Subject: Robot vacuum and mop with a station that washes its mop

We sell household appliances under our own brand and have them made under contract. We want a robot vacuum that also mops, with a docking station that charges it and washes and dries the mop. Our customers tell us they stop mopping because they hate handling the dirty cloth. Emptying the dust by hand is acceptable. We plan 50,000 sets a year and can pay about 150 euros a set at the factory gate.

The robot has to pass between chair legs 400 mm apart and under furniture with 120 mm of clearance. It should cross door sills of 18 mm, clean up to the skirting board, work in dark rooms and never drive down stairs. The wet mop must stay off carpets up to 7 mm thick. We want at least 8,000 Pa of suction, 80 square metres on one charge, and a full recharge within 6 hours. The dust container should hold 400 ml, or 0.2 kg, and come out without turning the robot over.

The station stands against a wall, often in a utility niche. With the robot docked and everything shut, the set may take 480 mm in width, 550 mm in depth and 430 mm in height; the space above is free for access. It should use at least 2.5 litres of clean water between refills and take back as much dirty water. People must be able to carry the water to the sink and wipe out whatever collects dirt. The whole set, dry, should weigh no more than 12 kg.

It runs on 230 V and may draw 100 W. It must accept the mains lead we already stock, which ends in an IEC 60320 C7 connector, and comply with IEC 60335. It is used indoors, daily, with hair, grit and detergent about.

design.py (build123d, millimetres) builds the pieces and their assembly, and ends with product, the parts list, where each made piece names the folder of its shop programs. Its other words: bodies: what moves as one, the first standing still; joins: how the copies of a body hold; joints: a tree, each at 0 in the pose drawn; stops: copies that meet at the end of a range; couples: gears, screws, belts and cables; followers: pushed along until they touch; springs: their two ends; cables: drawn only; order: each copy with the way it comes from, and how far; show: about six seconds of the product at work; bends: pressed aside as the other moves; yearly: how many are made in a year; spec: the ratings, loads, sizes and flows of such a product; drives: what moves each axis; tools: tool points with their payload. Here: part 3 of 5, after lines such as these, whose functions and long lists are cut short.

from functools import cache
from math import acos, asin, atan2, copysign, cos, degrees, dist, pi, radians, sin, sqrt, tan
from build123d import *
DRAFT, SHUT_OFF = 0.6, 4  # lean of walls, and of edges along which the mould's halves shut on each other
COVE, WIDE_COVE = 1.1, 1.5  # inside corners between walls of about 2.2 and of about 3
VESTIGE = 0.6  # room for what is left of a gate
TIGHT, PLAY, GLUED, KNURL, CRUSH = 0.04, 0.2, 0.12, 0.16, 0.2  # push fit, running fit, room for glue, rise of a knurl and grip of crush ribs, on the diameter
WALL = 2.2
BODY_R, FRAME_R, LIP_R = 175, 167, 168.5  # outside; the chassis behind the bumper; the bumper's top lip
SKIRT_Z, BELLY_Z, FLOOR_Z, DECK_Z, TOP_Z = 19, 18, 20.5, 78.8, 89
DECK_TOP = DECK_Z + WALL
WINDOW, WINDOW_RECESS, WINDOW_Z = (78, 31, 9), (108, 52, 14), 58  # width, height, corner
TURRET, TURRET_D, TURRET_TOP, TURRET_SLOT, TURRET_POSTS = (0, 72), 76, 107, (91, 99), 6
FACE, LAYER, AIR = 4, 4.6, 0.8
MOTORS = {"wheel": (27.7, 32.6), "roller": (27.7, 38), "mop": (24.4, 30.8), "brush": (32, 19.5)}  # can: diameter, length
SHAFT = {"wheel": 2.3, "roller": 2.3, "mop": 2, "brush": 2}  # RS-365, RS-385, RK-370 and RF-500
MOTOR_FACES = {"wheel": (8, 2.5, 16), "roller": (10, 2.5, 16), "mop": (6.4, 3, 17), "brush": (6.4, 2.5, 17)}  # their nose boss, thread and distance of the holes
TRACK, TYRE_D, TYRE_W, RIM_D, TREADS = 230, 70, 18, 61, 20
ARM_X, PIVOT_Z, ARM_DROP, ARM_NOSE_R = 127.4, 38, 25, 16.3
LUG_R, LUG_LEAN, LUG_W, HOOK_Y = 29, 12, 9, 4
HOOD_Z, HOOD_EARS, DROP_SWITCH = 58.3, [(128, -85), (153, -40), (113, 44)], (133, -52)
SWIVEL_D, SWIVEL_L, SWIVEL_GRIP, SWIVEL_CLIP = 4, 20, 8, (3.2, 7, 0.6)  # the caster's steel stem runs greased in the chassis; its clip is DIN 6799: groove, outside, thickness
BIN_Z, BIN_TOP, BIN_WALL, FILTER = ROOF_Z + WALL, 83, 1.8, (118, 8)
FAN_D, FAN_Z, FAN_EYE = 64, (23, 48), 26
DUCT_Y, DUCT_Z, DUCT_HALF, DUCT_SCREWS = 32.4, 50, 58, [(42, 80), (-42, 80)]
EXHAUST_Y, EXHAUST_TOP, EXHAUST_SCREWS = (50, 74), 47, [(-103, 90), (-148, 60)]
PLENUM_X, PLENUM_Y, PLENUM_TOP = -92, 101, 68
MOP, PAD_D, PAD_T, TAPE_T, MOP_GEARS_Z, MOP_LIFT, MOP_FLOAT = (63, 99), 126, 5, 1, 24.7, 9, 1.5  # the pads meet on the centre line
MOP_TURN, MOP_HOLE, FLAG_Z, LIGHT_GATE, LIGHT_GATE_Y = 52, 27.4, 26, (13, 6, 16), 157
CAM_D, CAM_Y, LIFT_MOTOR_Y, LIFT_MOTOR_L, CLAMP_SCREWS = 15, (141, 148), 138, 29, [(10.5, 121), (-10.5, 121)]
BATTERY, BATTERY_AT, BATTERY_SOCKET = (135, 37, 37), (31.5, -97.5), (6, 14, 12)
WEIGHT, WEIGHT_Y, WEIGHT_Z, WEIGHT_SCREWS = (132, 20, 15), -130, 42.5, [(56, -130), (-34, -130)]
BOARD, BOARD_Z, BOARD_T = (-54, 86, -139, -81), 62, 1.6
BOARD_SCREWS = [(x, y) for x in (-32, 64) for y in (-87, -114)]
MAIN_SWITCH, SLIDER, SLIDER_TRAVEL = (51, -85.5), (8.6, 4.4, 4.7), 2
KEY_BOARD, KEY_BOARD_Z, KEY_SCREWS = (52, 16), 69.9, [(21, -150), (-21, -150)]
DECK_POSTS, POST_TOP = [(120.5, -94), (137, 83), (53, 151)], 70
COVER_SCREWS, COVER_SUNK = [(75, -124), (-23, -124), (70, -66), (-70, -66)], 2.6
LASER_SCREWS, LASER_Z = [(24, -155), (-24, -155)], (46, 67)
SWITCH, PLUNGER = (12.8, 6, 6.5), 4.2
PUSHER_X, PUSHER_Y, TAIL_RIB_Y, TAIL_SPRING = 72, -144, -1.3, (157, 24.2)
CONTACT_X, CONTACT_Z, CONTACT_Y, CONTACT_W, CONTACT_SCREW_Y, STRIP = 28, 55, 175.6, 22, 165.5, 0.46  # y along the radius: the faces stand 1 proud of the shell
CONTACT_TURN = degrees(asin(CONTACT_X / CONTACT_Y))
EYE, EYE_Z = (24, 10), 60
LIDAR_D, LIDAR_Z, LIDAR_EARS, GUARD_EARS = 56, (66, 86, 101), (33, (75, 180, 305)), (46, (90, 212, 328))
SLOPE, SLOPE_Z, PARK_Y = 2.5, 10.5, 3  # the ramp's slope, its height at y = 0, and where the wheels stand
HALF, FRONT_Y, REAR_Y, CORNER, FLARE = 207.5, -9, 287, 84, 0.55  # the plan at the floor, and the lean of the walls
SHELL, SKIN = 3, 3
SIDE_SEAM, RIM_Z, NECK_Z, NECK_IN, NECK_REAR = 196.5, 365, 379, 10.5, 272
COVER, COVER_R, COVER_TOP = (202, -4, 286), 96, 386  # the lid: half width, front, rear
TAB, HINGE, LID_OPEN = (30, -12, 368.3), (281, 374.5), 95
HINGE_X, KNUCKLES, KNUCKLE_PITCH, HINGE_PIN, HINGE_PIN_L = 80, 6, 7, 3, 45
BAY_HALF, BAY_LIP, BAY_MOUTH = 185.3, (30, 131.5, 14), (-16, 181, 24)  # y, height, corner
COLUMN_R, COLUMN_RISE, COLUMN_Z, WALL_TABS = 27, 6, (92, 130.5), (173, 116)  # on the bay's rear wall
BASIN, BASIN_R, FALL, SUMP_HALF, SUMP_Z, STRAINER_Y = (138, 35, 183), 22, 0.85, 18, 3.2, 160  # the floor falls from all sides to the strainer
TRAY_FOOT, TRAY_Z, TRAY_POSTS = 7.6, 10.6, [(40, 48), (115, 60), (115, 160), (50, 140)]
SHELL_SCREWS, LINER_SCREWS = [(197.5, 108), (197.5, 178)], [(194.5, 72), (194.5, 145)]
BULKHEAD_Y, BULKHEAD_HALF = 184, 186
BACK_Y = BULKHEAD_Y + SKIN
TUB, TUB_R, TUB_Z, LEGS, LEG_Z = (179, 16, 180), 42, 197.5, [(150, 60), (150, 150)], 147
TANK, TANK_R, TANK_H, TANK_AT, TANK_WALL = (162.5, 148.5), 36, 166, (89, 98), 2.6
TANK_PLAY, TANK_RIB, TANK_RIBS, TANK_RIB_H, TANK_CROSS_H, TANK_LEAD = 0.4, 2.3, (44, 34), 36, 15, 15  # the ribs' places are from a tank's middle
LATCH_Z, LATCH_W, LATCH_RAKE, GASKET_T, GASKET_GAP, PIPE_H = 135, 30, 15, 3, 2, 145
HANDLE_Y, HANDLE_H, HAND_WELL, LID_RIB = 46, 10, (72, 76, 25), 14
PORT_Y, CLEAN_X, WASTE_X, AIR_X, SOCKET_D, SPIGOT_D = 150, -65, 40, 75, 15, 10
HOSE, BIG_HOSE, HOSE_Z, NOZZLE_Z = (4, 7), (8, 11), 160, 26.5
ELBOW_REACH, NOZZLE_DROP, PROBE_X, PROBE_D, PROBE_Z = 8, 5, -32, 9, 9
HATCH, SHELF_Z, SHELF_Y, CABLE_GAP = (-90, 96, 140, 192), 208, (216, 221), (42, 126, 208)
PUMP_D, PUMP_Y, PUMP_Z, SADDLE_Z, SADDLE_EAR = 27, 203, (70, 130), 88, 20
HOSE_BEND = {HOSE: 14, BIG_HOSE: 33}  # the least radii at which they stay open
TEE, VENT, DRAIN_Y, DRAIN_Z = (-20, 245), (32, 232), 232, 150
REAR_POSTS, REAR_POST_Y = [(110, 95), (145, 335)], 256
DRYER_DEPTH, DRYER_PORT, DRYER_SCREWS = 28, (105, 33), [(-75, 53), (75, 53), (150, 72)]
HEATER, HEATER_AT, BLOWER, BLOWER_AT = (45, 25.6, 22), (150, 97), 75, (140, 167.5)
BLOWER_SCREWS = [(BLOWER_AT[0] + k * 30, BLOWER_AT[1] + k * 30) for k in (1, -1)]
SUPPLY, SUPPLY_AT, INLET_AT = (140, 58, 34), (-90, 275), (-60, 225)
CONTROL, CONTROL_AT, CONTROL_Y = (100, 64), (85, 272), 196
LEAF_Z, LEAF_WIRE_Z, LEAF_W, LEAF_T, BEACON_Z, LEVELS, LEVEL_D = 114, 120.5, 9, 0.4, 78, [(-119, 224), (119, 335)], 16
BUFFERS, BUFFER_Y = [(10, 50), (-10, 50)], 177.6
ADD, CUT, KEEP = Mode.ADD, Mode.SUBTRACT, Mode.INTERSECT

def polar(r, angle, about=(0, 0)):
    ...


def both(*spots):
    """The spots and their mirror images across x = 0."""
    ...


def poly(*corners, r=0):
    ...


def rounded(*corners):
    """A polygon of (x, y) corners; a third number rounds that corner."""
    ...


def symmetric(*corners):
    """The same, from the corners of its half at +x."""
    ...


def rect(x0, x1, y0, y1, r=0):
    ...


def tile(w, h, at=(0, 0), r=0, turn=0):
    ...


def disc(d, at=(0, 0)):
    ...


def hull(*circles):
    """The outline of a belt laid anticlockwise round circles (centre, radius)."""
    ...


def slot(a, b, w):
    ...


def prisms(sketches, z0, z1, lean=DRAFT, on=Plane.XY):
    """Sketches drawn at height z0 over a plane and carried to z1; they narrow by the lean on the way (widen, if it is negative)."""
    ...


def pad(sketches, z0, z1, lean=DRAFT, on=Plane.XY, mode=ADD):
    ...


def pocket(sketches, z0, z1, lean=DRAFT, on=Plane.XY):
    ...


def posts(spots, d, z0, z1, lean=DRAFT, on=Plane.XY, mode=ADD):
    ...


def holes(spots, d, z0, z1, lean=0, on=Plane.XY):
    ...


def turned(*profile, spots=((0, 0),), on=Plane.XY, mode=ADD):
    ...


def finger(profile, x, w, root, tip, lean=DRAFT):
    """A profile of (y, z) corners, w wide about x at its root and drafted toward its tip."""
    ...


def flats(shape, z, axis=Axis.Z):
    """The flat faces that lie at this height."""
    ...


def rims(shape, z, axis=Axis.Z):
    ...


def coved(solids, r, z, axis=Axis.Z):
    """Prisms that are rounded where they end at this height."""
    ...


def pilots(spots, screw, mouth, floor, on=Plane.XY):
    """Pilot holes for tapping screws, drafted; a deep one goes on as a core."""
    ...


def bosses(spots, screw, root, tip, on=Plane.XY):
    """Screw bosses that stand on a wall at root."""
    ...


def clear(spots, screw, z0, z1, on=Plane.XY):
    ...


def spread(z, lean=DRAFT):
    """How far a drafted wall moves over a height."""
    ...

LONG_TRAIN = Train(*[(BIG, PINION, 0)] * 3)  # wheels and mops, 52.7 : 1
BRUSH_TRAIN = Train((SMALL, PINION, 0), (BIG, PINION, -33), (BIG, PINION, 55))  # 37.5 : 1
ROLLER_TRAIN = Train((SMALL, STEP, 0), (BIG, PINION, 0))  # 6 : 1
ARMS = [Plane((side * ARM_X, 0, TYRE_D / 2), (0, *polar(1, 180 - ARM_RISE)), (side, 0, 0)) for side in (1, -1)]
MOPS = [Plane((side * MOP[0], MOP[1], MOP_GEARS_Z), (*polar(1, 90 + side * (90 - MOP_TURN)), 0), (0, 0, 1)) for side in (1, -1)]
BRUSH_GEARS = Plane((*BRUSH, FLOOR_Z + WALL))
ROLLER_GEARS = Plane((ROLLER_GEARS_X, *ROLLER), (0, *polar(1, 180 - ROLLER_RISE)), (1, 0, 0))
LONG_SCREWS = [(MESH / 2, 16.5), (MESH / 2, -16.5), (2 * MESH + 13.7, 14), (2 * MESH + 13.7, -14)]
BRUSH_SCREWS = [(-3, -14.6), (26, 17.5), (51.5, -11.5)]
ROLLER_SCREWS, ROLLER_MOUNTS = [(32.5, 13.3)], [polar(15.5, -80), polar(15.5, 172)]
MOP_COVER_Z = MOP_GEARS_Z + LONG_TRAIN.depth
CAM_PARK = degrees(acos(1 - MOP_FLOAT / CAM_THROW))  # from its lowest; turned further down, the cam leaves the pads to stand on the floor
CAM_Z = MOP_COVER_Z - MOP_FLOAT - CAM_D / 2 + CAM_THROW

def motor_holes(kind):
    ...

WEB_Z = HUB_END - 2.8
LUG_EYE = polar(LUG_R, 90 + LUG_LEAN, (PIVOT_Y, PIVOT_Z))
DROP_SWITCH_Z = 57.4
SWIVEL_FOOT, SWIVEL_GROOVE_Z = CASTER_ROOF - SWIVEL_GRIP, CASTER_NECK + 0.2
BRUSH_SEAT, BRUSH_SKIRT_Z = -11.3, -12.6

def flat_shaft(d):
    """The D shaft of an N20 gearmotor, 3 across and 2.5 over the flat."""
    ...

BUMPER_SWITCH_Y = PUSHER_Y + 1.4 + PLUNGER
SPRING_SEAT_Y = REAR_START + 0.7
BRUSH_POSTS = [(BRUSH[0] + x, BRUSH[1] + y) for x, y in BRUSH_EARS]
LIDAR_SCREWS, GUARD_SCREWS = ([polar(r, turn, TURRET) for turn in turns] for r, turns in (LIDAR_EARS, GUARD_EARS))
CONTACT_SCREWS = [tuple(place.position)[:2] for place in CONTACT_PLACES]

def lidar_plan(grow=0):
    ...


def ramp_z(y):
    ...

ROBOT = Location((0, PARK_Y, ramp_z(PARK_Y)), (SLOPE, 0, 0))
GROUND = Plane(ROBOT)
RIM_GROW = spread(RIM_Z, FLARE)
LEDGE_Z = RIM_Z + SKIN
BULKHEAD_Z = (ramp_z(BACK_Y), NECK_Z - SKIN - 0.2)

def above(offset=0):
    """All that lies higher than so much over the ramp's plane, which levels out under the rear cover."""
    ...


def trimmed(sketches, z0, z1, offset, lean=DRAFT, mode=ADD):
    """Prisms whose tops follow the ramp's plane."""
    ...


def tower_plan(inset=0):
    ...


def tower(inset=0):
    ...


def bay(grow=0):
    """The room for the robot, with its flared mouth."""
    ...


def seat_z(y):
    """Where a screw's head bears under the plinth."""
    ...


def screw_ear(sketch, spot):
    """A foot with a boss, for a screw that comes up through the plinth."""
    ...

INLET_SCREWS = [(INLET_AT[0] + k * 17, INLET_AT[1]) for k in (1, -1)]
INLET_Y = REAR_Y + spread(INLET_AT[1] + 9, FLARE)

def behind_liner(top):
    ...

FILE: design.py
def make_bay_liner():
    roof = BAY_LIP[1] + SKIN
    with BuildPart() as part:
        add(bay(SKIN))
        add(bay(), mode=CUT)
        add(tower(SHELL + 0.1), mode=KEEP)
        add(above(), mode=KEEP)
        add(behind_liner(roof + 1), mode=CUT)
        # ears and posts
        for x, y in both(*LINER_SCREWS):
            screw_ear(slot((x, y), (copysign(BAY_HALF - 5, x), y), 10) - rect(-BAY_HALF - 1, BAY_HALF + 1, 0, 300), (x, y))
        bosses(both(*LEGS), 3.5, roof, LEG_Z)
        pad([rect(-165, 165, y, y + 1.5) for y in (78, 120)], roof - 0.2, roof + 5)
    return part.part


def tub_plan(grow=0):
    half, front, rear = TUB
    return rect(-half - grow, half + grow, front - grow, rear + grow, TUB_R + grow)


def neck_plan(inset=0):
    return rect(NECK_IN - HALF + inset, HALF - NECK_IN - inset, FRONT_Y + NECK_IN + inset, NECK_REAR - inset, CORNER - 6 - inset)


PORTS = [(CLEAN_X, HOSE), (WASTE_X, BIG_HOSE), (AIR_X, HOSE)]
BARB_L, EAR_R = 11, 4.2


def hinge_pins(d):
    return [pin for side in (1, -1) for pin in prisms(disc(d, HINGE), side * (HINGE_X - HINGE_PIN_L / 2 - 3), side * 250, 0, Plane.YZ)]


def level_windows():
    """The level sensors reach the tanks through the well's rear wall."""
    return prisms([disc(LEVEL_D + 1, spot) for spot in LEVELS], TUB[2] - 4, 330, -DRAFT, Plane.XZ)


def knuckles(count):
    """Where the knuckles of both hinges stand."""
    return [side * HINGE_X + KNUCKLE_PITCH * (k - (count - 1) / 2) for side in (1, -1) for k in range(count)]


def tank_guides():
    """Ribs on the well's walls and two crosses between the tanks lead each tank's foot onto its spigots"""
    (x, y), (along, across), (half_x, half_y) = TANK_AT, TANK_RIBS, (size / 2 + TANK_PLAY for size in TANK)
    knee, low_knee = TUB_Z + TANK_RIB_H, TUB_Z + TANK_CROSS_H
    rib = finger(poly((0, TUB_Z), (7.5, TUB_Z), (7.5, knee + TANK_LEAD), (spread(TANK_RIB_H), knee)), 0, TANK_RIB, TUB_Z, knee + TANK_LEAD)
    blade = finger(symmetric((x - half_x, TUB_Z), (x - half_x - spread(TANK_CROSS_H), low_knee), (0.7, low_knee + TANK_LEAD)), 0, TANK_RIB, TUB_Z, low_knee + TANK_LEAD)
    walls = [Location((side * x + k * along, y + end * half_y), 90 - 90 * end) for side in (1, -1) for end in (1, -1) for k in (1, -1)]
    walls += [Location((side * (x + half_x), y + k * across), -90 * side) for side in (1, -1) for k in (1, -1)]
    return [rib.moved(place) for place in walls] + [blade.moved(Location((0, y + k * across), turn)) for k in (1, -1) for turn in (0, 90)]


def make_tank_frame():
    floor, under, (y, z) = TUB_Z - SKIN, NECK_Z - SKIN, HINGE
    legs = [*both(*LEGS), (0, TANK_AT[1])]
    with BuildPart() as part:
        pad(tower_plan(-RIM_GROW), RIM_Z, LEDGE_Z, 0)
        fillet(part.faces().sort_by(Axis.Z)[-1].edges(), 2)
        pocket([tile(4, 3.6, spot) for spot in both((HALF + RIM_GROW, SIDE_SEAM - 2.2))], RIM_Z, LEDGE_Z, -DRAFT)  # the side seam runs on through the ledge
        pad(neck_plan(-2.4), LEDGE_Z, LEDGE_Z + 3, 38)
        pad(neck_plan(), LEDGE_Z, NECK_Z)
        pocket(neck_plan(SKIN - 0.4), RIM_Z, under)
        # the well for the tanks, lip in the shells and groove for the bulkhead
        add(coved(prisms(tub_plan(SKIN), under, floor), WIDE_COVE + SKIN, floor))
        fillet(rims(part, under), COVE)
        add(coved(prisms(tub_plan(), NECK_Z, TUB_Z), WIDE_COVE, TUB_Z), mode=CUT)
        fillet(part.faces().sort_by(Axis.Z)[-1].inner_wires().edges(), COVE + SKIN)
        pad(tower_plan(SHELL + 0.2 - RIM_GROW) - tower_plan(SHELL + 2.1 - RIM_GROW), RIM_Z, RIM_Z - 5)
        pad([rect(-170, 170, BACK_Y + 0.1, BACK_Y + 2), *(rect(side * 176, side * 186, BULKHEAD_Y - 2, BULKHEAD_Y - 0.1) for side in (1, -1))], under, under - 6)
        add(level_windows(), mode=CUT)
        add(tank_guides())
        # room for the vestiges of the gates on front shell, bulkhead and tanks
        pocket(tile(12, SHELL - 0.6, (0, FRONT_Y - RIM_GROW + SHELL / 2 + 0.5)), RIM_Z, RIM_Z + VESTIGE)
        pocket(rect(-8, 8, BULKHEAD_Y - 0.5, BACK_Y + 0.1), under, under + VESTIGE)
        holes(both(TANK_AT), 9, TUB_Z, TUB_Z - VESTIGE, 45)
        posts(legs, 17, floor, LEG_Z)
        holes(legs, 12.4, TUB_Z, LEG_Z + SKIN, DRAFT)
        clear(both(*LEGS), 3.5, LEG_Z, LEG_Z + SKIN)
        for x, (bore, _) in PORTS:
            r = bore / 2
            turned((0, floor - BARB_L), (r - 0.05, floor - BARB_L), (r + 0.15, floor - BARB_L + 1.5), (r + 0.3, floor), (SPIGOT_D / 2, floor), (SPIGOT_D / 2, TUB_Z), (SPIGOT_D / 2 - 0.1, TUB_Z + 9), (0, TUB_Z + 9), spots=[(x, PORT_Y)])
            turned((0, floor - BARB_L), (r - 1, floor - BARB_L), (r - 0.85, TUB_Z), (3.2, TUB_Z + 1), (3.3, TUB_Z + 9), (0, TUB_Z + 9), spots=[(x, PORT_Y)], mode=CUT)
        # hinge ears and the lid's stops
        for x in knuckles(KNUCKLES + 1):
            add(finger(hull((HINGE, EAR_R), ((y, z - 10), EAR_R + 0.1)), x, 2.7, LEDGE_Z, z + 6))
        add(hinge_pins(HINGE_PIN), mode=CUT)
        pad([tile(48, 2, spot) for spot in both((HINGE_X, y + 6.5))], LEDGE_Z - 0.5, z - 5.62, 0)
    return part.part


def cover_plan(inset=0):
    half, front, rear = COVER
    return rect(inset - half, half - inset, front + inset, rear - inset, COVER_R - inset)


TAB_BACK = COVER[1] - 0.3


def make_station_lid():
    under, (width, front, low), (y, z) = COVER_TOP - SKIN, TAB, HINGE
    with BuildPart() as part:
        pad(cover_plan(), NECK_Z + 0.3, COVER_TOP)
        fillet(part.faces().sort_by(Axis.Z)[-1].edges(), 3)
        pad(rounded((-width / 2, front, 1.5), (width / 2, front, 1.5), (width / 2, COVER[1] - 0.1), (-width / 2, COVER[1] - 0.1)), low, NECK_Z + 2.3)
        pad(tile(width - 1, 4, (0, COVER[1])), NECK_Z + 0.3, NECK_Z + 2.3, 0)
        pocket(rect(-width, width, TAB_BACK, COVER[1] + 4), NECK_Z + 0.3, low, -SHUT_OFF)  # the tab's back leans
        pocket(cover_plan(SKIN), NECK_Z + 0.3, under)
        pocket(rect(2 - width / 2, width / 2 - 2, front + 2, COVER[1] + 3), low, NECK_Z + 0.3)
        # ribs that lie on the frame, a thicker wall at the hinges, and their lugs
        add(finger(poly((NECK_REAR - 60, under), (NECK_REAR - 8, under - 1.5), (COVER[2], under - 1.5), (COVER[2], under)), 0, 280, under, under - 2) & prisms(cover_plan(1), under, under - 2, 0)[0])
        pad([rect(-160, 160, y, y + 1.5) for y in (TUB[2] + 20, NECK_REAR - 40)] + [rect(side * 186, side * 187.5, 60, 200.5) for side in (1, -1)], under, NECK_Z)
        lug = hull((HINGE, EAR_R), ((y - 3.2, under + 2), 7.6)) + poly((y - 40, under), (y - 12, NECK_Z + 0.5), (y, NECK_Z + 0.5), (y, under))
        add([finger(lug, x, 3.1, under, z - 6) for x in knuckles(KNUCKLES)])
        add(hinge_pins(HINGE_PIN + PLAY), mode=CUT)
    return part.part


SADDLE_SCREWS = [(x + k * SADDLE_EAR, SADDLE_Z) for x in (CLEAN_X, AIR_X) for k in (1, -1)]
SUPPLY_SCREWS = [(SUPPLY_AT[0] + k * (SUPPLY[0] / 2 + 6), SUPPLY_AT[1]) for k in (1, -1)]
CONTROL_HOLES = both((CONTROL[0] / 2 - 5, CONTROL[1] / 2 - 5), (CONTROL[0] / 2 - 5, 5 - CONTROL[1] / 2))
CONTROL_SCREWS = [(CONTROL_AT[0] + x, CONTROL_AT[1] + z) for x, z in CONTROL_HOLES]
MOUNT_Y = BACK_Y + 10
NOZZLES = [*both((MOP[0], NOZZLE_Z)), (VENT[0], NOZZLE_Z)]  # over the two troughs, and for the air pump's damp air
LEVEL_FACES = [TANK_AT[1] + TANK[1] / 2 + spread(z + LEVEL_D / 2 - TUB_Z) for _, z in LEVELS]  # on the tanks' walls
LEVEL_L = BACK_Y - LEVEL_FACES[0]


def make_bulkhead():
    low, top = BULKHEAD_Z
    on, (gap_from, gap_to, gap_y) = Plane.XZ, CABLE_GAP
    column = lambda inset, root, tip: (prisms(disc(2 * (COLUMN_R - inset), (0, BULKHEAD_Y - COLUMN_RISE + COLUMN_R)), 0, top, 0)[0]
                                       & prisms(rect(-COLUMN_R, COLUMN_R, COLUMN_Z[0] + inset, COLUMN_Z[1] - inset), root, tip, on=on)[0])
    with BuildPart() as part:
        pad(rect(-BULKHEAD_HALF, BULKHEAD_HALF, low, top, 2), BULKHEAD_Y, BACK_Y, 0, on)
        add(column(0, BULKHEAD_Y, BULKHEAD_Y - 10))
        add(column(SKIN, BACK_Y, BULKHEAD_Y - 10), mode=CUT)
        pad([tile(12, 10, spot, 1.5) for spot in both(WALL_TABS)], BULKHEAD_Y, BULKHEAD_Y - 1, 0, on)
        # ribs, shelf, posts, seats and openings
        pad([rect(x - 0.8, x + 0.8, 70 if x < 0 else 215, top - 10) for x in (-178, 178)] + [rect(-1, 0.6, SHELF_Z, top - 10), rect(-178, 178, 316, 317.6)], BACK_Y, BACK_Y + 5, on=on)
        pad(tile(2 * BULKHEAD_HALF - 0.4, 2.2, (0, SHELF_Z)), BACK_Y, SHELF_Y[1], on=on)  # all water stays under this shelf and the rear cover's, all mains above
        pocket(rect(gap_from, gap_to, SHELF_Z - 3, SHELF_Z + 3), SHELF_Y[1], gap_y, on=on)
        posts(LEVELS[1:], LEVEL_D + 4, BACK_Y, LEVEL_FACES[1] + LEVEL_L, 0, on)
        posts(both(*REAR_POSTS), 15, BACK_Y, REAR_POST_Y - 12, on=on)
        holes(both(*REAR_POSTS), 10.4, BULKHEAD_Y, REAR_POST_Y - 12 - SKIN, DRAFT, on)
        bosses(both(*REAR_POSTS), 3.5, REAR_POST_Y - 12, REAR_POST_Y, on)
        bosses(SADDLE_SCREWS, 2.9, BACK_Y, PUMP_Y - 0.2, on)
        bosses(SUPPLY_SCREWS + BLOWER_SCREWS, 2.9, BACK_Y, MOUNT_Y, on)
        bosses(CONTROL_SCREWS, 2.9, BACK_Y, CONTROL_Y, on)
        bosses(DRYER_SCREWS, 2.9, BACK_Y, BACK_Y + DRYER_DEPTH - 2, on)
        pad([tile(20, 1.6, (x, z)) for x in (CLEAN_X, AIR_X) for z in (SADDLE_Z - 10, SADDLE_Z + 16)], BACK_Y, PUMP_Y - PUMP_D / 2, 0, on)
        posts(both((CONTACT_X, LEAF_Z)), 6, BACK_Y, BACK_Y + 8, on=on)
        pilots(both((CONTACT_X, LEAF_Z)), 2.9, BULKHEAD_Y, BACK_Y + 7.1, on)
        pad([tile(2, 16, spot) for spot in BUFFERS], BULKHEAD_Y, BUFFER_Y, on=on)  # they stop the robot before it flattens the leaves
        seats = [*(disc(HOSE[1] + GLUED, spot) for spot in NOZZLES), disc(BIG_HOSE[1] + GLUED, (0, NOZZLE_Z)), disc(PROBE_D + GLUED, (PROBE_X, NOZZLE_Z)), tile(EYE[0] + GLUED, EYE[1] + GLUED, (0, BEACON_Z), 2)]
        pocket([*seats, *(tile(24, 12, spot, 3) for spot in both(DRYER_PORT)), *(disc(4, spot) for spot in both((CONTACT_X, LEAF_WIRE_Z)))], BULKHEAD_Y, BACK_Y, 0, on)
        pocket(rect(*HATCH, 6), BULKHEAD_Y, BACK_Y, 0, on)  # a hand pushes the hoses onto the tank frame's nipples through this
        holes(LEVELS, LEVEL_D + 2 * GLUED, BULKHEAD_Y, BACK_Y + 2, DRAFT, on)
        pocket(tile(14, SKIN, (0, BAY_LIP[1] + SKIN / 2 + 0.3)), BULKHEAD_Y, BULKHEAD_Y + VESTIGE, on=on)  # behind the liner's gate
    return part.part


# ---------------------------------------------------------------- water and drying
def tank_plan(grow=0):
    return tile(TANK[0] + 2 * grow, TANK[1] + 2 * grow, r=TANK_R + grow)


TANK_RIM = spread(TANK_H) + 2
CLEAN_PORT = (CLEAN_X + TANK_AT[0], PORT_Y - TANK_AT[1])
WASTE_PORTS = [(x - TANK_AT[0], PORT_Y - TANK_AT[1]) for x in (WASTE_X, AIR_X)]
VALVE_D, VALVE_Z = 12, 11
LATCH_Y = TANK[1] / 2 + TANK_RIM + 0.25


def latch(side, *corners):
    """A profile of corners: so far out from the tank's rim, and at a height, or so far over the raked face on which hook and catch meet."""
    return poly(*((side * (LATCH_Y + out), z if z > 10 else LATCH_Z + z - spread(out, LATCH_RAKE)) for out, z in corners))


def tank():
    add(coved(prisms(tank_plan(), 0, TANK_H, -DRAFT), WIDE_COVE + TANK_WALL, 0))
    pad(tank_plan(TANK_RIM), TANK_H, TANK_H - 2.2, 0)
    add([finger(latch(side, (-4, TANK_H - 1), (-0.3, TANK_H - 1), (-0.62, 0), (-4, 0)), k * LATCH_W / 5, 2.2, TANK_H - 1, LATCH_Z) for k in range(-2, 3) for side in (1, -1)])
    pocket(tank_plan(-TANK_WALL), TANK_WALL, TANK_H, -DRAFT)


def make_clean_tank():
    r = SOCKET_D / 2
    with BuildPart() as part:
        tank()
        posts([CLEAN_PORT], SOCKET_D + 4.4, TANK_WALL, VALVE_Z + 3)
        fillet(rims(part, TANK_WALL), WIDE_COVE)
        turned((0, 0), (r + 0.6, 0), (r, 1), (r - 0.1, VALVE_Z), (VALVE_D / 2, VALVE_Z), (VALVE_D / 2, VALVE_Z + 3), (0, VALVE_Z + 3), spots=[CLEAN_PORT], mode=CUT)
        pocket(tile(12, 3, (TANK[0] / 2 + 2, 0)), TANK_H, TANK_H - 2.8, 0)  # air vent under the gasket
    return part.part


def make_waste_tank():
    r = SOCKET_D / 2
    with BuildPart() as part:
        tank()
        posts(WASTE_PORTS, SOCKET_D + 4, TANK_WALL, PIPE_H)
        fillet(rims(part, TANK_WALL), WIDE_COVE)
        turned((0, 0), (r + 0.6, 0), (r, 1), (r - spread(PIPE_H), PIPE_H), (0, PIPE_H), spots=WASTE_PORTS, mode=CUT)
    return part.part


def make_tank_lid():
    """A deep rim and ribs keep it flat on the gasket. The hooks stand in line with the handle, and their raked barbs draw in as the load grows."""
    under, (w, length, deep) = TANK_H + GASKET_GAP, HAND_WELL
    top, bosses_at = under + TANK_WALL, [(0, HANDLE_Y), (0, -HANDLE_Y)]
    with BuildPart() as part:
        pad(tank_plan(TANK_RIM + 2.1), under - 3, top)
        pocket(tank_plan(TANK_RIM + 0.3), under - 3, under)
        add(coved(prisms(tile(w + 4.6, length + 4.6, r=14.3), under, under - deep, 3), WIDE_COVE + TANK_WALL, under - deep))
        fillet(flats(part, under)[0].inner_wires().edges(), COVE)
        add(coved(prisms(tile(w, length, r=12), top, top - deep, 3), WIDE_COVE, top - deep), mode=CUT)
        pad(tank_plan(-1.2) - tank_plan(-3.1), under, under - LID_RIB)  # the gasket is stretched round this rim
        pad([(rib & tank_plan(-2)) - tile(w + 1, length + 1, r=12.5) for rib in (*(tile(200, 1.8, (0, y)) for y in (-24, 24)), tile(1.8, 200))], under, under - LID_RIB + 1)
        posts(bosses_at, 6, under, under - LID_RIB)
        pilots(bosses_at, 2.9, top, under - LID_RIB + 1.5)
        for side in (1, -1):
            pocket(rect(-LATCH_W / 2 - 0.4, LATCH_W / 2 + 0.4, side * (LATCH_Y - 2.45), side * (LATCH_Y + 0.25)), under - 3, top, -DRAFT)
            hook = latch(side, (0.25, under - 3), (2.05, under - 3), (1.66, LATCH_Z - 7), (0.5, LATCH_Z - 7), (-2.25, -1.6), (-2.25, -0.02), (-0.05, -0.02))
            add(finger(hook, 0, LATCH_W, under - 3, LATCH_Z - 7))
    return part.part


def make_tank_gasket():
    """Soft closed-cell foam, squeezed by a third with about 35 N."""
    with BuildPart() as part:
        pad(tank_plan(2) - tank_plan(-1.5), 0, GASKET_T, 0)
    return part.part


def make_tank_handle():
    """On the lid's top face: a channel, round where the fingers bear."""
    ends = [(0, -HANDLE_Y), (0, HANDLE_Y)]
    with BuildPart() as part:
        pad(slot(*ends, 17), HANDLE_H, 0, 3)
        fillet(part.faces().sort_by(Axis.Z)[0].edges(), 3.5)
        pocket(slot(*ends, 12.6), HANDLE_H, 2.2, 3)
        clear(ends, 2.9, 0, 3)
    return part.part


def make_port_seal():
    r = SOCKET_D / 2
    with BuildPart() as part:
        turned((SPIGOT_D / 2 - 0.25, 0), (r + 0.35, 0), (r + 0.3, 2.6), (r - 0.2, 3.6), (r - 0.6, 9), (SPIGOT_D / 2 - 0.35, 9))  # only the bead at its foot grips the tank
    return part.part


PAD_CENTRES = both((MOP[0], MOP[1] + PARK_Y))


def make_wash_tray():
    half, front, rear = BASIN
    outline = lambda inset: rect(0.6 + inset - half, half - 0.6 - inset, front + 0.6 + inset, rear - 0.6 - inset, BASIN_R - 0.6 - inset) - rect(PROBE_X - 10 - inset, 10 - PROBE_X + inset, STRAINER_Y - 6 - inset, 200)
    bars = [(centre, turn) for centre in PAD_CENTRES for turn in (210, 330)]
    with BuildPart() as part:
        pad(outline(0), TRAY_Z - 2, TRAY_Z)
        pad(outline(1) - outline(2.6), TRAY_Z - 2, TRAY_FOOT, 0)  # set in, clear of the basin's fillet
        trimmed([slot(polar(20, turn, centre), polar(58, turn, centre), 3.2) for centre, turn in bars], TRAY_Z, 25, -1)
        trimmed([rect(x - 5, x + 5, y + 18, rear - 1.2, 3) - rect(x - 3.2, x + 3.2, y + 19.8, rear - 3, 1.4) for x, y in PAD_CENTRES], TRAY_Z, 25, 0)  # the nozzles fill these troughs, and the pads wipe over them
        for spot in (polar(r, turn, centre) for centre, turn in bars for r in range(21, 59, 6)):
            posts([spot], 2.6, ramp_z(spot[1]) - 1.5, ramp_z(spot[1]) + 0.2, 12)
        pocket([tile(4, 22, (x, y), 1.8) for x in (-24, -8, 8, 24) for y in (55, 135)], TRAY_Z - 2, TRAY_Z, 0)
    return part.part


def make_strainer():
    """Its shoulders lie under the basin's front rim, so that water still reaches the sump when the slots clog."""
    with BuildPart() as part:
        pad(rect(-SUMP_HALF - 2, SUMP_HALF + 2, SUMP_Z, 10.5, 1) + rect(-6, 6, 8, 16.5, 1), STRAINER_Y - 1, STRAINER_Y + 1, 0, Plane.XZ)
        pocket([tile(2, 4.8, (x, SUMP_Z + 3.6)) for x in range(-14, 15, 4)], STRAINER_Y - 1, STRAINER_Y + 1, 0, Plane.XZ)
    return part.part


def dryer_plan(inset=0):
    (x, z), (riser, _), top = DRYER_PORT, HEATER_AT, BLOWER_AT[1] - BLOWER / 2
    out, hollow = COVE + 2.4 - inset, COVE + inset  # the radii of its outside and inside corners
    low, foot, left, right = 42 + inset, z - 9 + inset, riser - 25 + inset, riser + 25 - inset
    near, far = x - 15 + inset, x + 15 - inset
    return rounded((-far, foot, out), (-near, foot, out), (-near, low, hollow), (near, low, hollow), (near, foot, out), (far, foot, out), (far, low, hollow), (right, low, out),
                   (right, top - inset, out), (left, top - inset, out), (left, 64 - inset, hollow), (-far, 64 - inset, out))


def dryer_openings():
    """For the blower's air and the heater's lead."""
    (x, z), top = HEATER_AT, BLOWER_AT[1] - BLOWER / 2
    return prisms([tile(39.6, 10, (x, top - 1)), tile(10, 8, (x + 24, z))], BACK_Y, BACK_Y + DRYER_DEPTH - 5, SHUT_OFF, Plane.XZ)


def make_dryer_duct():
    (x, z), back = HEATER_AT, BACK_Y + DRYER_DEPTH
    with BuildPart() as part:
        pad(dryer_plan(), BACK_Y, back, on=Plane.XZ)
        fillet(rims(part, back, Axis.Y), COVE + 1.5)
        pocket(dryer_plan(2), BACK_Y, back - 2, on=Plane.XZ)
        fillet(rims(part, back - 2, Axis.Y), COVE)
        pad([tile(5, 1.8, (x + side * 21.2, z + end * (HEATER[2] / 2 + 0.95))) for side in (1, -1) for end in (1, -1)], back - 2, BACK_Y + 2, on=Plane.XZ)
        add(dryer_openings(), mode=CUT)
        clear(DRYER_SCREWS, 2.9, back - 2, back, Plane.XZ)
    return part.part


def saddle_bound():
    return prisms(rect(-SADDLE_EAR - 4.5, SADDLE_EAR + 4.5, -6, 6, 3), 0, 20, SHUT_OFF)[0]


def make_pump_saddle():
    """Over a pump that lies along y, with its axis on z = 0."""
    with BuildPart() as part:
        pad(disc(PUMP_D + 4.4) & rect(-20, 20, 0, 20), -8, 8, 0, Plane.XZ)
        pad(rect(-SADDLE_EAR - 5, SADDLE_EAR + 5, -8, 8), 0, WALL, 0)
        add(saddle_bound(), mode=KEEP)
        holes([(0, 0)], PUMP_D, -8, 8, on=Plane.XZ)
        clear(both((SADDLE_EAR, 0)), 2.9, 0, WALL)
    return part.part


LEAF_HEEL, LEAF_FOOT, LEAF_TIP, LEAF_ANGLE, LEAF_R = 9, 16, 5, 20, 1.5
LEAF_TOUCH = (ROBOT * Pos(0, CONTACT_Y / cos(radians(CONTACT_TURN)) - spread(CONTACT_X - LEAF_W / 2, CONTACT_TURN), CONTACT_Z + 5)).position
LEAF_ARM = (BULKHEAD_Y - LEAF_TOUCH.Y - LEAF_T / 2) / sin(radians(LEAF_ANGLE))


def make_contact_leaf():
    """The foot lies on z = 0 with its hole at the origin, and the leaf rises toward +y."""
    start, knee = (-LEAF_HEEL, LEAF_T / 2), (LEAF_FOOT - LEAF_HEEL, LEAF_T / 2)
    crown = polar(LEAF_ARM, LEAF_ANGLE, knee)
    with BuildPart() as part:
        with BuildSketch(Plane.YZ):
            with BuildLine():
                FilletPolyline(start, knee, crown, polar(LEAF_TIP, -LEAF_ANGLE, crown), radius=LEAF_R + LEAF_T / 2)
            trace(line_width=LEAF_T)
        extrude(amount=LEAF_W / 2, both=True)
        clear([(0, 0)], 2.9, 0, LEAF_T)
    return part.part


def make_station_board():
    with BuildPart() as part:
        pad(tile(*CONTROL, r=2), 0, BOARD_T, 0)
        clear(CONTROL_HOLES, 2.9, 0, BOARD_T)
    return part.part


# ---------------------------------------------------------------- springs
WHEEL_SPRING_Y = LUG_EYE[0] + LUG_W / 2 + 1
SPRINGS = {  # wire, outside, fitted length
    "wheel": (0.8, 7, HOOK_Y - WHEEL_SPRING_Y), "bumper": (0.45, 6.5, SPRING_SEAT_Y - TAIL_RIB_Y - 0.68), "mop": (0.7, 11.5, DECK_Z - MOP_COVER_Z)}


def coil(wire, outside, length):
    with BuildPart() as part:
        pad(disc(outside) - disc(outside - 2 * wire), 0, length, 0)
    return part.part


def make_wheel_spring():
    return coil(*SPRINGS["wheel"])


def make_bumper_spring():
    return coil(*SPRINGS["bumper"])


def make_mop_spring():
    return coil(*SPRINGS["mop"])


# ---------------------------------------------------------------- bought parts
def round_part(*profile):
    with BuildPart() as part:
        turned(*profile)
    return part.part


def pan_screw(d, length, head, high, tip):
    with BuildPart() as part:
        turned((0, -length), (d / 2 - tip / 2, -length), (d / 2, tip - length), (d / 2, 0), (head / 2, 0), (head / 2, high * 0.55), (head / 3, high), (0, high))
        pocket([tile(head / 2, d / 5), tile(d / 5, head / 2)], high, high * 0.4, 0)
    return part.part


def tapping_screw(d, length):
    return pan_screw(d, length, round(1.9 * d, 1), 0.83 * d, 0.8 * d)


def pin(d, length, edge=0.25):
    return round_part((0, 0), (d / 2 - edge, 0), (d / 2, edge), (d / 2, length - edge), (d / 2 - edge, length), (0, length))


def knurled_pin(d, low, top, grip):
    """The straight knurl lies at the top."""
    with BuildPart() as part:
        turned((0, low), (d / 2 - 0.25, low), (d / 2, low + 0.25), (d / 2, top - 0.25), (d / 2 - 0.25, top), (0, top))
        pad([poly((d / 2 - 0.2, -0.2), ((d + KNURL) / 2, 0), (d / 2 - 0.2, 0.2)).moved(Rot(0, 0, 30 * k + 15)) for k in range(12)], top - grip, top - 0.3, 0)
    return part.part


def caster_stem():
    """Its knurl lies at the foot, in the fork, and the groove for the clip near its top."""
    groove, outside, thick = SWIVEL_CLIP
    with BuildPart() as part:
        add(knurled_pin(SWIVEL_D, -SWIVEL_L, 0, SWIVEL_GRIP - 1).moved(Pos(0, 0, SWIVEL_FOOT) * FLIP))
        pocket(disc(outside) - disc(groove), SWIVEL_GROOVE_Z, SWIVEL_GROOVE_Z + thick + 0.05, 0)
    return part.part


def e_clip(groove, outside, thick):
    with BuildPart() as part:
        pad(disc(outside) - disc(groove) - tile(outside, 0.85 * groove, (outside / 2, 0)), 0, thick, 0)
    return part.part


def ring(bore, outside, width):
    return round_part((bore / 2, 0), (outside / 2, 0), (outside / 2, width), (bore / 2, width))


def inner_ring(bore, outside, width):
    return ring(bore, bore + 0.32 * (outside - bore), width)


def outer_ring(bore, outside, width):
    return ring(bore + 0.32 * (outside - bore) + 0.3, outside, width)


ENCODER = 6


def motor(kind):
    (d, length), (boss, thread, _) = MOTORS[kind], MOTOR_FACES[kind]
    with BuildPart() as part:
        turned((0, -length - 1.5), (4, -length - 1.5), (4, -length), (d / 2, -length, 1), (d / 2, 0, 1), (boss / 2, 0), (boss / 2, 1.5), (0, 1.5))
        if kind == "wheel":
            posts([(0, 0)], d - 2, -length, -length - ENCODER, 0)
        holes([(0, 0)], SHAFT[kind] + 0.1, 2, -length + 2)
        holes(motor_holes(kind), thread, 0, -4.5)
    return part.part


def motor_shaft(kind, reach):
    return knurled_pin(SHAFT[kind], 2.1 - MOTORS[kind][1], reach, FACE)


def lift_motor():
    with BuildPart() as part:
        pad(tile(12, 10), -LIFT_MOTOR_L, 0, 0)
        posts([(0, 0)], 4, 0, 0.7, 0)
        holes([(0, 0)], 3.1, 1, -8)
    return part.part


def lift_shaft():
    with BuildPart() as part:
        posts([(0, 0)], 3, -7.9, 2, 0)
        pad(flat_shaft(3), 2, 10, 0)
    return part.part


def fan_housing():
    (low, top), (near, far), r = FAN_Z, EXHAUST_Y, FAN_D / 2
    with BuildPart() as part:
        turned((0, low), (r, low), (r, top, 3), (0, top), spots=[TURRET])
        pad(rect(-r - 10, -10, near + 2.5, far - 2.5), low + 1, top - 4.5, 0)
        holes([TURRET], FAN_D - 3, low + 9, top - 1.5)
        holes([TURRET], FAN_EYE, top - 2, top)
        pocket(rect(-r - 10, -10, near + 3.7, far - 3.7), low + 9, top - 5.7, 0)
        holes([TURRET], 3.1, low + 9, low + 1)
    return part.part


def fan_impeller():
    low, top = FAN_Z
    with BuildPart() as part:
        turned((0, low + 1.1), (1.5, low + 1.1), (1.5, low + 9.5), (25, low + 9.5), (25, low + 11), (5, low + 11), (0, low + 16))
        pad([tile(17, 1, polar(16, 40 * k), 0, 40 * k + 35) for k in range(9)], low + 11, top - 3, 0)
    return part.part


def lidar_base():
    low, neck, _ = LIDAR_Z
    with BuildPart() as part:
        pad(lidar_plan(), low, DECK_TOP - 0.5, 0)
        posts([TURRET], LIDAR_D, low, neck, 0)
        pad([slot(TURRET, ear, 6) for ear in LIDAR_SCREWS], DECK_TOP, DECK_TOP + 2, 0)
        clear(LIDAR_SCREWS, 2.2, DECK_TOP, DECK_TOP + 2)
        holes([TURRET], 20.1, neck, neck - 10)
    return part.part


def lidar_head():
    _, neck, top = LIDAR_Z
    with BuildPart() as part:
        turned((0, neck - 9.9), (10, neck - 9.9), (10, neck + 0.3), (30, neck + 0.3), (30, top, 2), (0, top))
        holes(both((8, sum(TURRET_SLOT) / 2)), 7, -31, -24, on=Plane.XZ)
    return part.part


def line_laser():
    low, top = LASER_Z
    with BuildPart() as part:
        pad(rect(-19, 19, -160, -146, 1.5), low, top, 0)
        pad(slot(*LASER_SCREWS, 7), low, low + 2, 0)
        clear(LASER_SCREWS, 2.2, low, low + 2)
        holes(both((11, WINDOW_Z)), 7, -160, -158, on=Plane.XZ)
    return part.part


def block(w, d, h, r=0):
    with BuildPart() as part:
        pad(tile(w, d, r=r), 0, h, 0)
    return part.part


def battery():
    """With a keyed socket on its end face."""
    w, d, h = BATTERY_SOCKET
    with BuildPart() as part:
        add(block(*BATTERY, 3))
        fillet(rims(part, BATTERY[2]), 2)
        pad(tile(w, d, ((BATTERY[0] + w) / 2, 0)), 2, 2 + h, 0)
    return part.part


def light_gate():
    with BuildPart() as part:
        add(block(*LIGHT_GATE))
        pocket(tile(4, 10), 3.5, LIGHT_GATE[2], 0)
    return part.part


def slide_switch():
    with BuildPart() as part:
        add(block(*SLIDER))
        pocket(tile(2.1 + SLIDER_TRAVEL, 2.1), 1.5, SLIDER[2], 0)
    return part.part


def switch_body(w, d, h, plunger):
    with BuildPart() as part:
        pad(tile(w, d), 0, h, 0)
        holes([(0, 0)], plunger + 0.1, 0, h - 0.8)
    return part.part


def infrared_eye():
    """The lens is at z = 0 and looks toward -z; the flange bears inside the wall."""
    with BuildPart() as part:
        pad(tile(*EYE, r=2), 0, 9, 0)
        pad(tile(EYE[0] + 3, EYE[1] + 3, r=2), SKIN, SKIN + 1.2, 0)
    return part.part


def dust_filter():
    w, d = FILTER
    with BuildPart() as part:
        pad(tile(w, d), 0, BIN_TOP - BIN_Z - BIN_WALL - 0.1, 0)
        fillet(rims(part, 0).filter_by(Axis.X), 1)
        pocket([tile(1.5, 18, (x, 14)) for x in range(-51, 52, 3)], -d, d, 0, Plane.XZ)  # between the pleats
    return part.part


def barb(z0, on=Plane.XY, r=HOSE[0] / 2):
    """A barbed nipple, for 4 mm hose if no other radius is given."""
    turned((0, z0 - 2), (r + 0.2, z0 - 2), (r + 0.2, z0 + 6), (r + 0.55, z0 + 6), (r - 0.1, z0 + 10), (0, z0 + 10), on=on)


def elbow(size, drop):
    """Through the bulkhead, whose front face is y = 0: the barb points to the rear and the mouth down."""
    r, neck, on = size[0] / 2, size[1] / 2, Plane.XZ
    with BuildPart() as part:
        turned((0, -ELBOW_REACH), (r + 1, -ELBOW_REACH), (r + 1, -1.5), (neck + 2, -1.5), (neck + 2, 0), (neck, 0), (neck, SKIN), (0, SKIN), on=on)
        barb(SKIN, on, r)
        posts([(0, -ELBOW_REACH)], 2 * r + 2.4, r + 1.2, -drop, 0)
        holes([(0, -ELBOW_REACH)], 2 * r - 0.8, r - 0.3, -drop)
        holes([(0, 0)], 2 * r - 1.4, -ELBOW_REACH, SKIN + 10, on=on)
    return part.part

def basin_probe():
    """Through the bulkhead, like the elbows; its two pins end 3 under the basin's front rim."""
    with BuildPart() as part:
        pad(tile(12, 11), -10, 0, 0, Plane.XZ)
        posts([(0, 0)], PROBE_D, 0, SKIN + 3, 0, Plane.XZ)
        posts(both((3.5, -7)), 1.5, 0, PROBE_Z - NOZZLE_Z, 0)
    return part.part


def level_sensor():
    """Its face is z = 0."""
    r = LEVEL_D / 2
    return round_part((0, 0), (r, 0), (r, LEVEL_L), (r + 2, LEVEL_L), (r + 2, LEVEL_L + 5), (0, LEVEL_L + 5))


def hose_tie():
    with BuildPart() as part:
        pad(disc(HOSE[1] + 1.8) + tile(3.5, 3.5, (0, HOSE[1] / 2 + 1.8)), 0, 2.5, 0)
        holes([(0, 0)], HOSE[1] - 0.2, 0, 2.5)
    return part.part


PUMP_OUTLET_Z = PUMP_Z[1] - 10


def pump():
    low, top = PUMP_Z
    side = Plane((0, 0, PUMP_OUTLET_Z), z_dir=(0, 1, 0))
    with BuildPart() as part:
        turned((0, low), (PUMP_D / 2, low, 1), (PUMP_D / 2, top, 2), (0, top))
        barb(top)
        barb(PUMP_D / 2, side)
        holes([(0, 0)], 2.6, top + 10, PUMP_OUTLET_Z - 2)
        holes([(0, 0)], 2.5, 0, 30, on=side)
    return part.part


def hose_tee():
    arms = [Plane((0, 0, 0), z_dir=way) for way in ((1, 0, 0), (-1, 0, 0), (0, 0, 1))]
    with BuildPart() as part:
        Box(8, 7, 8)
        for arm in arms:
            barb(4, arm)
        for arm in arms:
            holes([(0, 0)], 2.6 - 0.1 * arm.z_dir.Z, 0, 15, on=arm)
    return part.part


def hose(size, *corners):
    with BuildPart() as part:
        with BuildLine() as route:
            FilletPolyline(*corners, radius=HOSE_BEND[size])
        with BuildSketch(Plane(corners[0], z_dir=Vector(corners[1]) - Vector(corners[0]))):
            Circle(size[1] / 2)
            Circle(size[0] / 2, mode=CUT)
        sweep(path=route.wire())
    return part.part


def tank_hose(x, size, y, level, *onward):
    return hose(size, (x, PORT_Y, TUB_Z - SKIN - 0.5), (x, PORT_Y, level), (x, y, level), *onward)


def drain_hose():
    return tank_hose(WASTE_X, BIG_HOSE, DRAIN_Y, DRAIN_Z, (0, DRAIN_Y, NOZZLE_Z), (0, BACK_Y + 0.5, NOZZLE_Z))


def nozzle_hose(side):
    return hose(HOSE, (TEE[0] + side * 4.5, TEE[1], NOZZLE_Z), (side * MOP[0], TEE[1], NOZZLE_Z), (side * MOP[0], BACK_Y + 0.5, NOZZLE_Z))


def feed_hose():
    return hose(HOSE, (CLEAN_X, PUMP_Y + PUMP_D / 2 + 0.5, PUMP_OUTLET_Z), (CLEAN_X, TEE[1], PUMP_OUTLET_Z), (*TEE, 80), (*TEE, NOZZLE_Z + 4.5))


def vent_hose():
    """The air pump blows its damp air out into the basin."""
    return hose(HOSE, (AIR_X, PUMP_Y + PUMP_D / 2 + 0.5, PUMP_OUTLET_Z), (AIR_X, TEE[1] + 3, PUMP_OUTLET_Z), (*VENT, 80), (*VENT, NOZZLE_Z), (VENT[0], BACK_Y + 0.5, NOZZLE_Z))


def tank_valve():
    """A grommet round a check valve, which the pump's suction opens and the tank's head doesn't."""
    r = VALVE_D / 2
    return round_part((2.5, -1.5), (r + 1, -1.5), (r + 1, 0), (r + 0.3, 0), (r + 0.3, 3), (r + 0.8, 3), (r - 0.2, 5), (2.5, 5))


def splash_trap():
    """In the top of the air pipe."""
    r = SOCKET_D / 2 - spread(PIPE_H) + 0.35
    return round_part((3.5, -8), (r - 0.6, -8), (r, -6.5), (r, 0), (9, 0), (9, 6, 1), (3.5, 6))


def inlet_valve():
    r = SOCKET_D / 2 - spread(PIPE_H) + 0.35
    return round_part((4, -8), (r - 0.6, -8), (r, -6.5), (r, 0), (8.5, 0), (8.5, 2), (5.2, 2), (3.8, 14), (3, 14), (4, 2))


def blower():
    (x, z), outlet, on = BLOWER_AT, HEATER_AT[0], Plane.XZ
    near, far = BACK_Y + 0.5, BACK_Y + DRYER_DEPTH - 2
    with BuildPart() as part:
        pad(disc(BLOWER - 3, BLOWER_AT) + rect(outlet - 21, outlet + 21, z - BLOWER / 2, z), near, far, 0, on)
        pad(slot(*BLOWER_SCREWS, 9), MOUNT_Y, MOUNT_Y + 2, 0, on)
        pocket(disc(BLOWER - 6, BLOWER_AT) + rect(outlet - 19.5, outlet + 19.5, z - BLOWER / 2, z), near + 1.5, far - 1.5, 0, on)
        holes([BLOWER_AT], 48, far - 2, far, on=on)
        pad([disc(28, BLOWER_AT), *(tile(18, 1, polar(22, 30 * k, BLOWER_AT), 0, 30 * k) for k in range(12))], near + 1, far - 4, 0, on)
        clear(BLOWER_SCREWS, 2.9, MOUNT_Y, MOUNT_Y + 2, on)
    return part.part


def heater():
    w, d, h = HEATER
    with BuildPart() as part:
        pad(tile(w, d, r=1), -h / 2, h / 2, 0)
        pocket([tile(2, d - 6, (x, 0)) for x in range(-18, 19, 3)], -h / 2, h / 2, 0)
    return part.part


def power_supply():
    w, h, d = SUPPLY
    with BuildPart() as part:
        pad(tile(w, h, SUPPLY_AT, 4), BACK_Y + 0.5, BACK_Y + 0.5 + d, 0, Plane.XZ)
        pad(slot(*SUPPLY_SCREWS, 12), MOUNT_Y, MOUNT_Y + 2, 0, Plane.XZ)
        clear(SUPPLY_SCREWS, 2.9, MOUNT_Y, MOUNT_Y + 2, Plane.XZ)
    return part.part


def mains_inlet():
    """IEC 60320 C8."""
    x, z = INLET_AT
    with BuildPart() as part:
        pad(tile(24, 15, INLET_AT, 3), INLET_Y - 20, INLET_Y, 0, Plane.XZ)
        pad(tile(42, 18, INLET_AT, 4), INLET_Y, INLET_Y + 2, 0, Plane.XZ)
        pocket([disc(9.4, (x + k * 4.3, z)) - disc(2.36, (x + k * 4.3, z)) for k in (1, -1)], INLET_Y + 2, INLET_Y - 14, 0, Plane.XZ)
        clear(INLET_SCREWS, 2.9, INLET_Y, INLET_Y + 2, Plane.XZ)
    return part.part


# ---------------------------------------------------------------- where things stand
def at(*point):
    """A point of the robot, in the station's frame."""
    return list((ROBOT * Pos(*point)).position)


def way(*direction):
    return list(GROUND.from_local_coords(direction) - GROUND.origin)


def copies(piece, *numbers):
    return [f"{piece}-{n}" for n in numbers or (1,)]


FLIP, TO_REAR, TO_FRONT = Rot(180, 0, 0), Rot(-90, 0, 0), Rot(90, 0, 0)
UP, DOWN, AFT, FORE = way(0, 0, 1), way(0, 0, -1), way(0, 1, 0), way(0, -1, 0)
X, Y, Z = [1, 0, 0], [0, 1, 0], [0, 0, 1]
TANKS = [Pos(side * TANK_AT[0], TANK_AT[1], TUB_Z) for side in (-1, 1)]
TANK_LID_TOP = TANK_H + GASKET_GAP + TANK_WALL


class Gearbox:
    """One of the six gearboxes: where its copies stand and what they are called."""

    def __init__(self, number, name, body, train, frame, kind, copy, output, pinion, screws, on_cover):
        self.name, self.body, self.train, self.on_cover, self.screws = name, body, train, on_cover, screws
        self.place, self.kind = ROBOT * frame.location, kind.lower()
        self.axis = list(Plane(self.place).z_dir)
        self.back = [-v for v in self.axis]
        self.motor_place = self.place * train.motor_place(on_cover)
        self.motor, self.shaft = f"{kind} motor-{copy}", f"{kind} motor shaft-{copy}"
        self.outer, self.inner = f"Output bearing-{number}", f"Output bearing inner ring-{number}"
        long = len(train.pins) == 2
        self.pins = copies("Gear pin", 2 * number - 1, 2 * number) if long else copies("Short gear pin")
        self.gears = [output, *(copies("Cluster gear", 2 * number - 1, 2 * number) if long else copies("Roller cluster gear")), pinion]
        self.joints = [name, *(f"{name} gear {k + 1}" for k in range(len(train.pins))), f"{name} motor"]

    def gear(self, k):
        return self.place * self.train.gear(k)


GEARBOXES = [
    Gearbox(1, "left wheel", "left arm", LONG_TRAIN, ARMS[0], "Wheel", 1, "Wheel gear-1", "Pinion-1", LONG_SCREWS, False),
    Gearbox(2, "right wheel", "right arm", LONG_TRAIN, ARMS[1], "Wheel", 2, "Wheel gear-2", "Pinion-2", LONG_SCREWS, False),
    Gearbox(3, "left mop", "mop carrier", LONG_TRAIN, MOPS[0], "Mop", 1, "Mop gear-1", "Mop pinion-1", LONG_SCREWS, True),
    Gearbox(4, "right mop", "mop carrier", LONG_TRAIN, MOPS[1], "Mop", 2, "Mop gear-2", "Mop pinion-2", LONG_SCREWS, True),
    Gearbox(5, "side brush", "robot", BRUSH_TRAIN, BRUSH_GEARS, "Brush", 1, "Brush gear-1", "Mop pinion-3", BRUSH_SCREWS, True),
    Gearbox(6, "roller", "roller housing", ROLLER_TRAIN, ROLLER_GEARS, "Roller", 1, "Brush gear-2", "Pinion-3", ROLLER_SCREWS, False)]
WHEEL_BOXES, MOP_BOXES, (BRUSH_BOX, ROLLER_BOX) = GEARBOXES[:2], GEARBOXES[2:4], GEARBOXES[4:]


def heads(spots, z, frame=ROBOT, turn=Location()):
    return [frame * Pos(*spot, z) * turn for spot in spots]


def upright(spots, y, turn=TO_REAR):
    """Places on an upright wall of the station."""
    return [Pos(x, y, z) * turn for x, z in spots]


SCREWS = {
    "Screw 2.2x9.5": {f"{box.name} cover": heads(box.screws, box.train.depth + WALL, box.place) for box in GEARBOXES},
    "Screw 2.2x6.5": {
        "laser": heads(LASER_SCREWS, LASER_Z[0] + 2), "button board": heads(KEY_SCREWS, KEY_BOARD_Z, turn=FLIP),
        "lidar": heads(LIDAR_SCREWS, DECK_TOP + 2), "turret": heads(GUARD_SCREWS, DECK_TOP + 2)},
    "Screw 2.2x19": {"roller gearbox": heads(ROLLER_MOUNTS, ROLLER_TRAIN.depth + WALL, ROLLER_BOX.place)},
    "Screw 2.9x6.5": {"main board": heads(BOARD_SCREWS, BOARD_Z + BOARD_T)},
    "Screw 2.9x22": {"counterweight": heads(WEIGHT_SCREWS, WEIGHT_Z + WEIGHT[2])},
    "Screw 2.9x9.5": {
        "hoods": heads(both(*HOOD_EARS), PIVOT_Z + WALL), "brush drive": heads(BRUSH_POSTS, BRUSH_GEARS.origin.Z + BRUSH_TRAIN.depth + WALL),
        "fan duct": heads(DUCT_SCREWS, DUCT_Z + 2.63), "exhaust": heads(EXHAUST_SCREWS, PLENUM_TOP),
        "lift motor": heads(CLAMP_SCREWS, CAM_Z + 5 + WALL), "contacts": heads(CONTACT_SCREWS, CONTACT_Z + STRIP),
        "bottom cover": heads(COVER_SCREWS[:2], BELLY_Z - WALL, turn=FLIP) + heads(COVER_SCREWS[2:], BELLY_Z - WALL + COVER_SUNK, turn=FLIP),
        "deck": heads(both(*DECK_POSTS), POST_TOP - WALL, turn=FLIP),
        "saddles": upright(SADDLE_SCREWS, PUMP_Y + WALL), "supply": upright(SUPPLY_SCREWS, MOUNT_Y + 2), "blower": upright(BLOWER_SCREWS, MOUNT_Y + 2),
        "station board": upright(CONTROL_SCREWS, CONTROL_Y + BOARD_T), "dryer": upright(DRYER_SCREWS, BACK_Y + DRYER_DEPTH), "inlet": upright(INLET_SCREWS, INLET_Y + 2),
        "leaves": upright(both((CONTACT_X, LEAF_Z)), BULKHEAD_Y - LEAF_T, TO_FRONT),
        **{f"handle {k + 1}": heads([(0, HANDLE_Y), (0, -HANDLE_Y)], TANK_LID_TOP + 2.2, place) for k, place in enumerate(TANKS)}},
    "Screw 2.9x16": {**{box.name: heads([(0, 0)], WEB_Z, box.place, FLIP) for box in WHEEL_BOXES}, "side brush": heads([(0, 0)], BRUSH_SEAT, BRUSH_BOX.place, FLIP)},
    "Screw 3.5x13": {
        "front shell": [Pos(x, y, seat_z(y)) * FLIP for x, y in both(*SHELL_SCREWS)], "liner": [Pos(x, y, seat_z(y)) * FLIP for x, y in both(*LINER_SCREWS)],
        "tank frame": heads(both(*LEGS), LEG_Z + SKIN, Location()), "rear cover": upright(both(*REAR_POSTS), REAR_POST_Y + SKIN)},
    **{size: {f"{box.name} motor": heads(motor_holes(box.kind), WALL, box.motor_place) for box in GEARBOXES if MOTOR_FACES[box.kind][1] == thread} for size, thread in (("Motor screw", 2.5), ("Mop motor screw", 3))}}


def screw_places(size):
    return [place for places in SCREWS[size].values() for place in places]


def screws(*groups):
    """The copies in these groups of screws."""
    return [f"{size}-{k + 1}" for size, table in SCREWS.items() for k, group in enumerate(g for g, places in table.items() for _ in places) if group in groups]


def put(names, direction=None, travel=120, **more):
    step = {"put": [names] if isinstance(names, str) else names, **more}
    return {**step, "from": direction, "travel": travel} if direction else step


def drive_in(group):
    place = next(table[group][0] for table in SCREWS.values() if group in table)
    return put(screws(group), list(Plane(place).z_dir), 25)


def gearbox_steps(box, cover=None):
    """Fills a gear case that lies ready, and closes it."""
    fit_motor = [put([box.motor, box.shaft], box.back, 40), drive_in(f"{box.name} motor"), put(box.gears[-1], box.axis, 25)]
    steps = [put([box.outer, box.inner], box.axis, 25), put(box.pins, box.axis, 25), *([] if box.on_cover else fit_motor), *(put(gear, box.axis, 25) for gear in box.gears[:-1])]
    return steps + ([put(cover, box.axis, 25), drive_in(f"{box.name} cover")] if cover else [])


def cover_steps(box):
    return [put([box.motor, box.shaft], box.axis, 40), drive_in(f"{box.name} motor"), put(box.gears[-1], box.back, 25)]


def hinge(name, on, point, axis, **more):
    return {"name": name, "type": "hinge", "on": on, "moves": name, "at": point, "axis": axis, **more}


def slide(name, on, point, axis, low, high, **more):
    return {"name": name, "type": "slide", "on": on, "moves": name, "at": point, "axis": axis, "range": [low, high], **more}


DROP_PRESSED = 1.9  # so near the arm's pivot, the switch lets go only when the wheel hangs 11 mm down
DROP_SWITCHES = [ROBOT * Pos(x, y, DROP_SWITCH_Z) * Rot(0, 0, 90) for x, y in both(DROP_SWITCH)]
BUMPER_SWITCHES = [ROBOT * Pos(x, BUMPER_SWITCH_Y, FLOOR_Z + SWITCH[1] / 2) * TO_REAR for x in (PUSHER_X, -PUSHER_X)]
LIFT_PLACE = ROBOT * Pos(0, LIFT_MOTOR_Y, CAM_Z) * TO_REAR
CAM_PLACE = LIFT_PLACE * Rot(0, 0, CAM_PARK)
TAIL_EYE_Y = BODY_R - 0.3
SLIDER_PLACE = ROBOT * Pos(*MAIN_SWITCH, BOARD_Z + BOARD_T)
TIES = [("Feed hose-1", Pos(CLEAN_X, PUMP_Y + PUMP_D / 2 + 2, PUMP_OUTLET_Z) * TO_REAR), ("Feed hose-1", Pos(*TEE, NOZZLE_Z + 6.5)),  # behind each barb that is under pressure
        *((name, place) for name, side in (("Long nozzle hose-1", 1), ("Short nozzle hose-1", -1))
          for place in (Pos(TEE[0] + side * 6.5, TEE[1], NOZZLE_Z) * Rot(0, side * 90, 0), Pos(side * MOP[0], BACK_Y + 4.5, NOZZLE_Z) * TO_FRONT))]
SIDES = (("left", 1), ("right", -1))
DRIVE_OUT = 345  # until the robot stands on the floor, clear of the ramp
OUTWARD = [0, *polar(1, 180 + degrees(asin((ramp_z(PARK_Y) - 0.05) / DRIVE_OUT)))]
CLEAR = {"drive.slide": DRIVE_OUT, "drive.turn": -SLOPE}


def work(out, pitch, turns, seconds, **more):
    wheel = degrees(out / (TYRE_D / 2))
    return {"move": {"drive.slide": out, "drive.turn": pitch, "left wheel": wheel, "right wheel": -wheel, "side brush": 360 * turns, "roller": 720 * turns, "lidar": 540 * turns, "fan": 1440 * turns, **more}, "seconds": seconds, "steady": True}
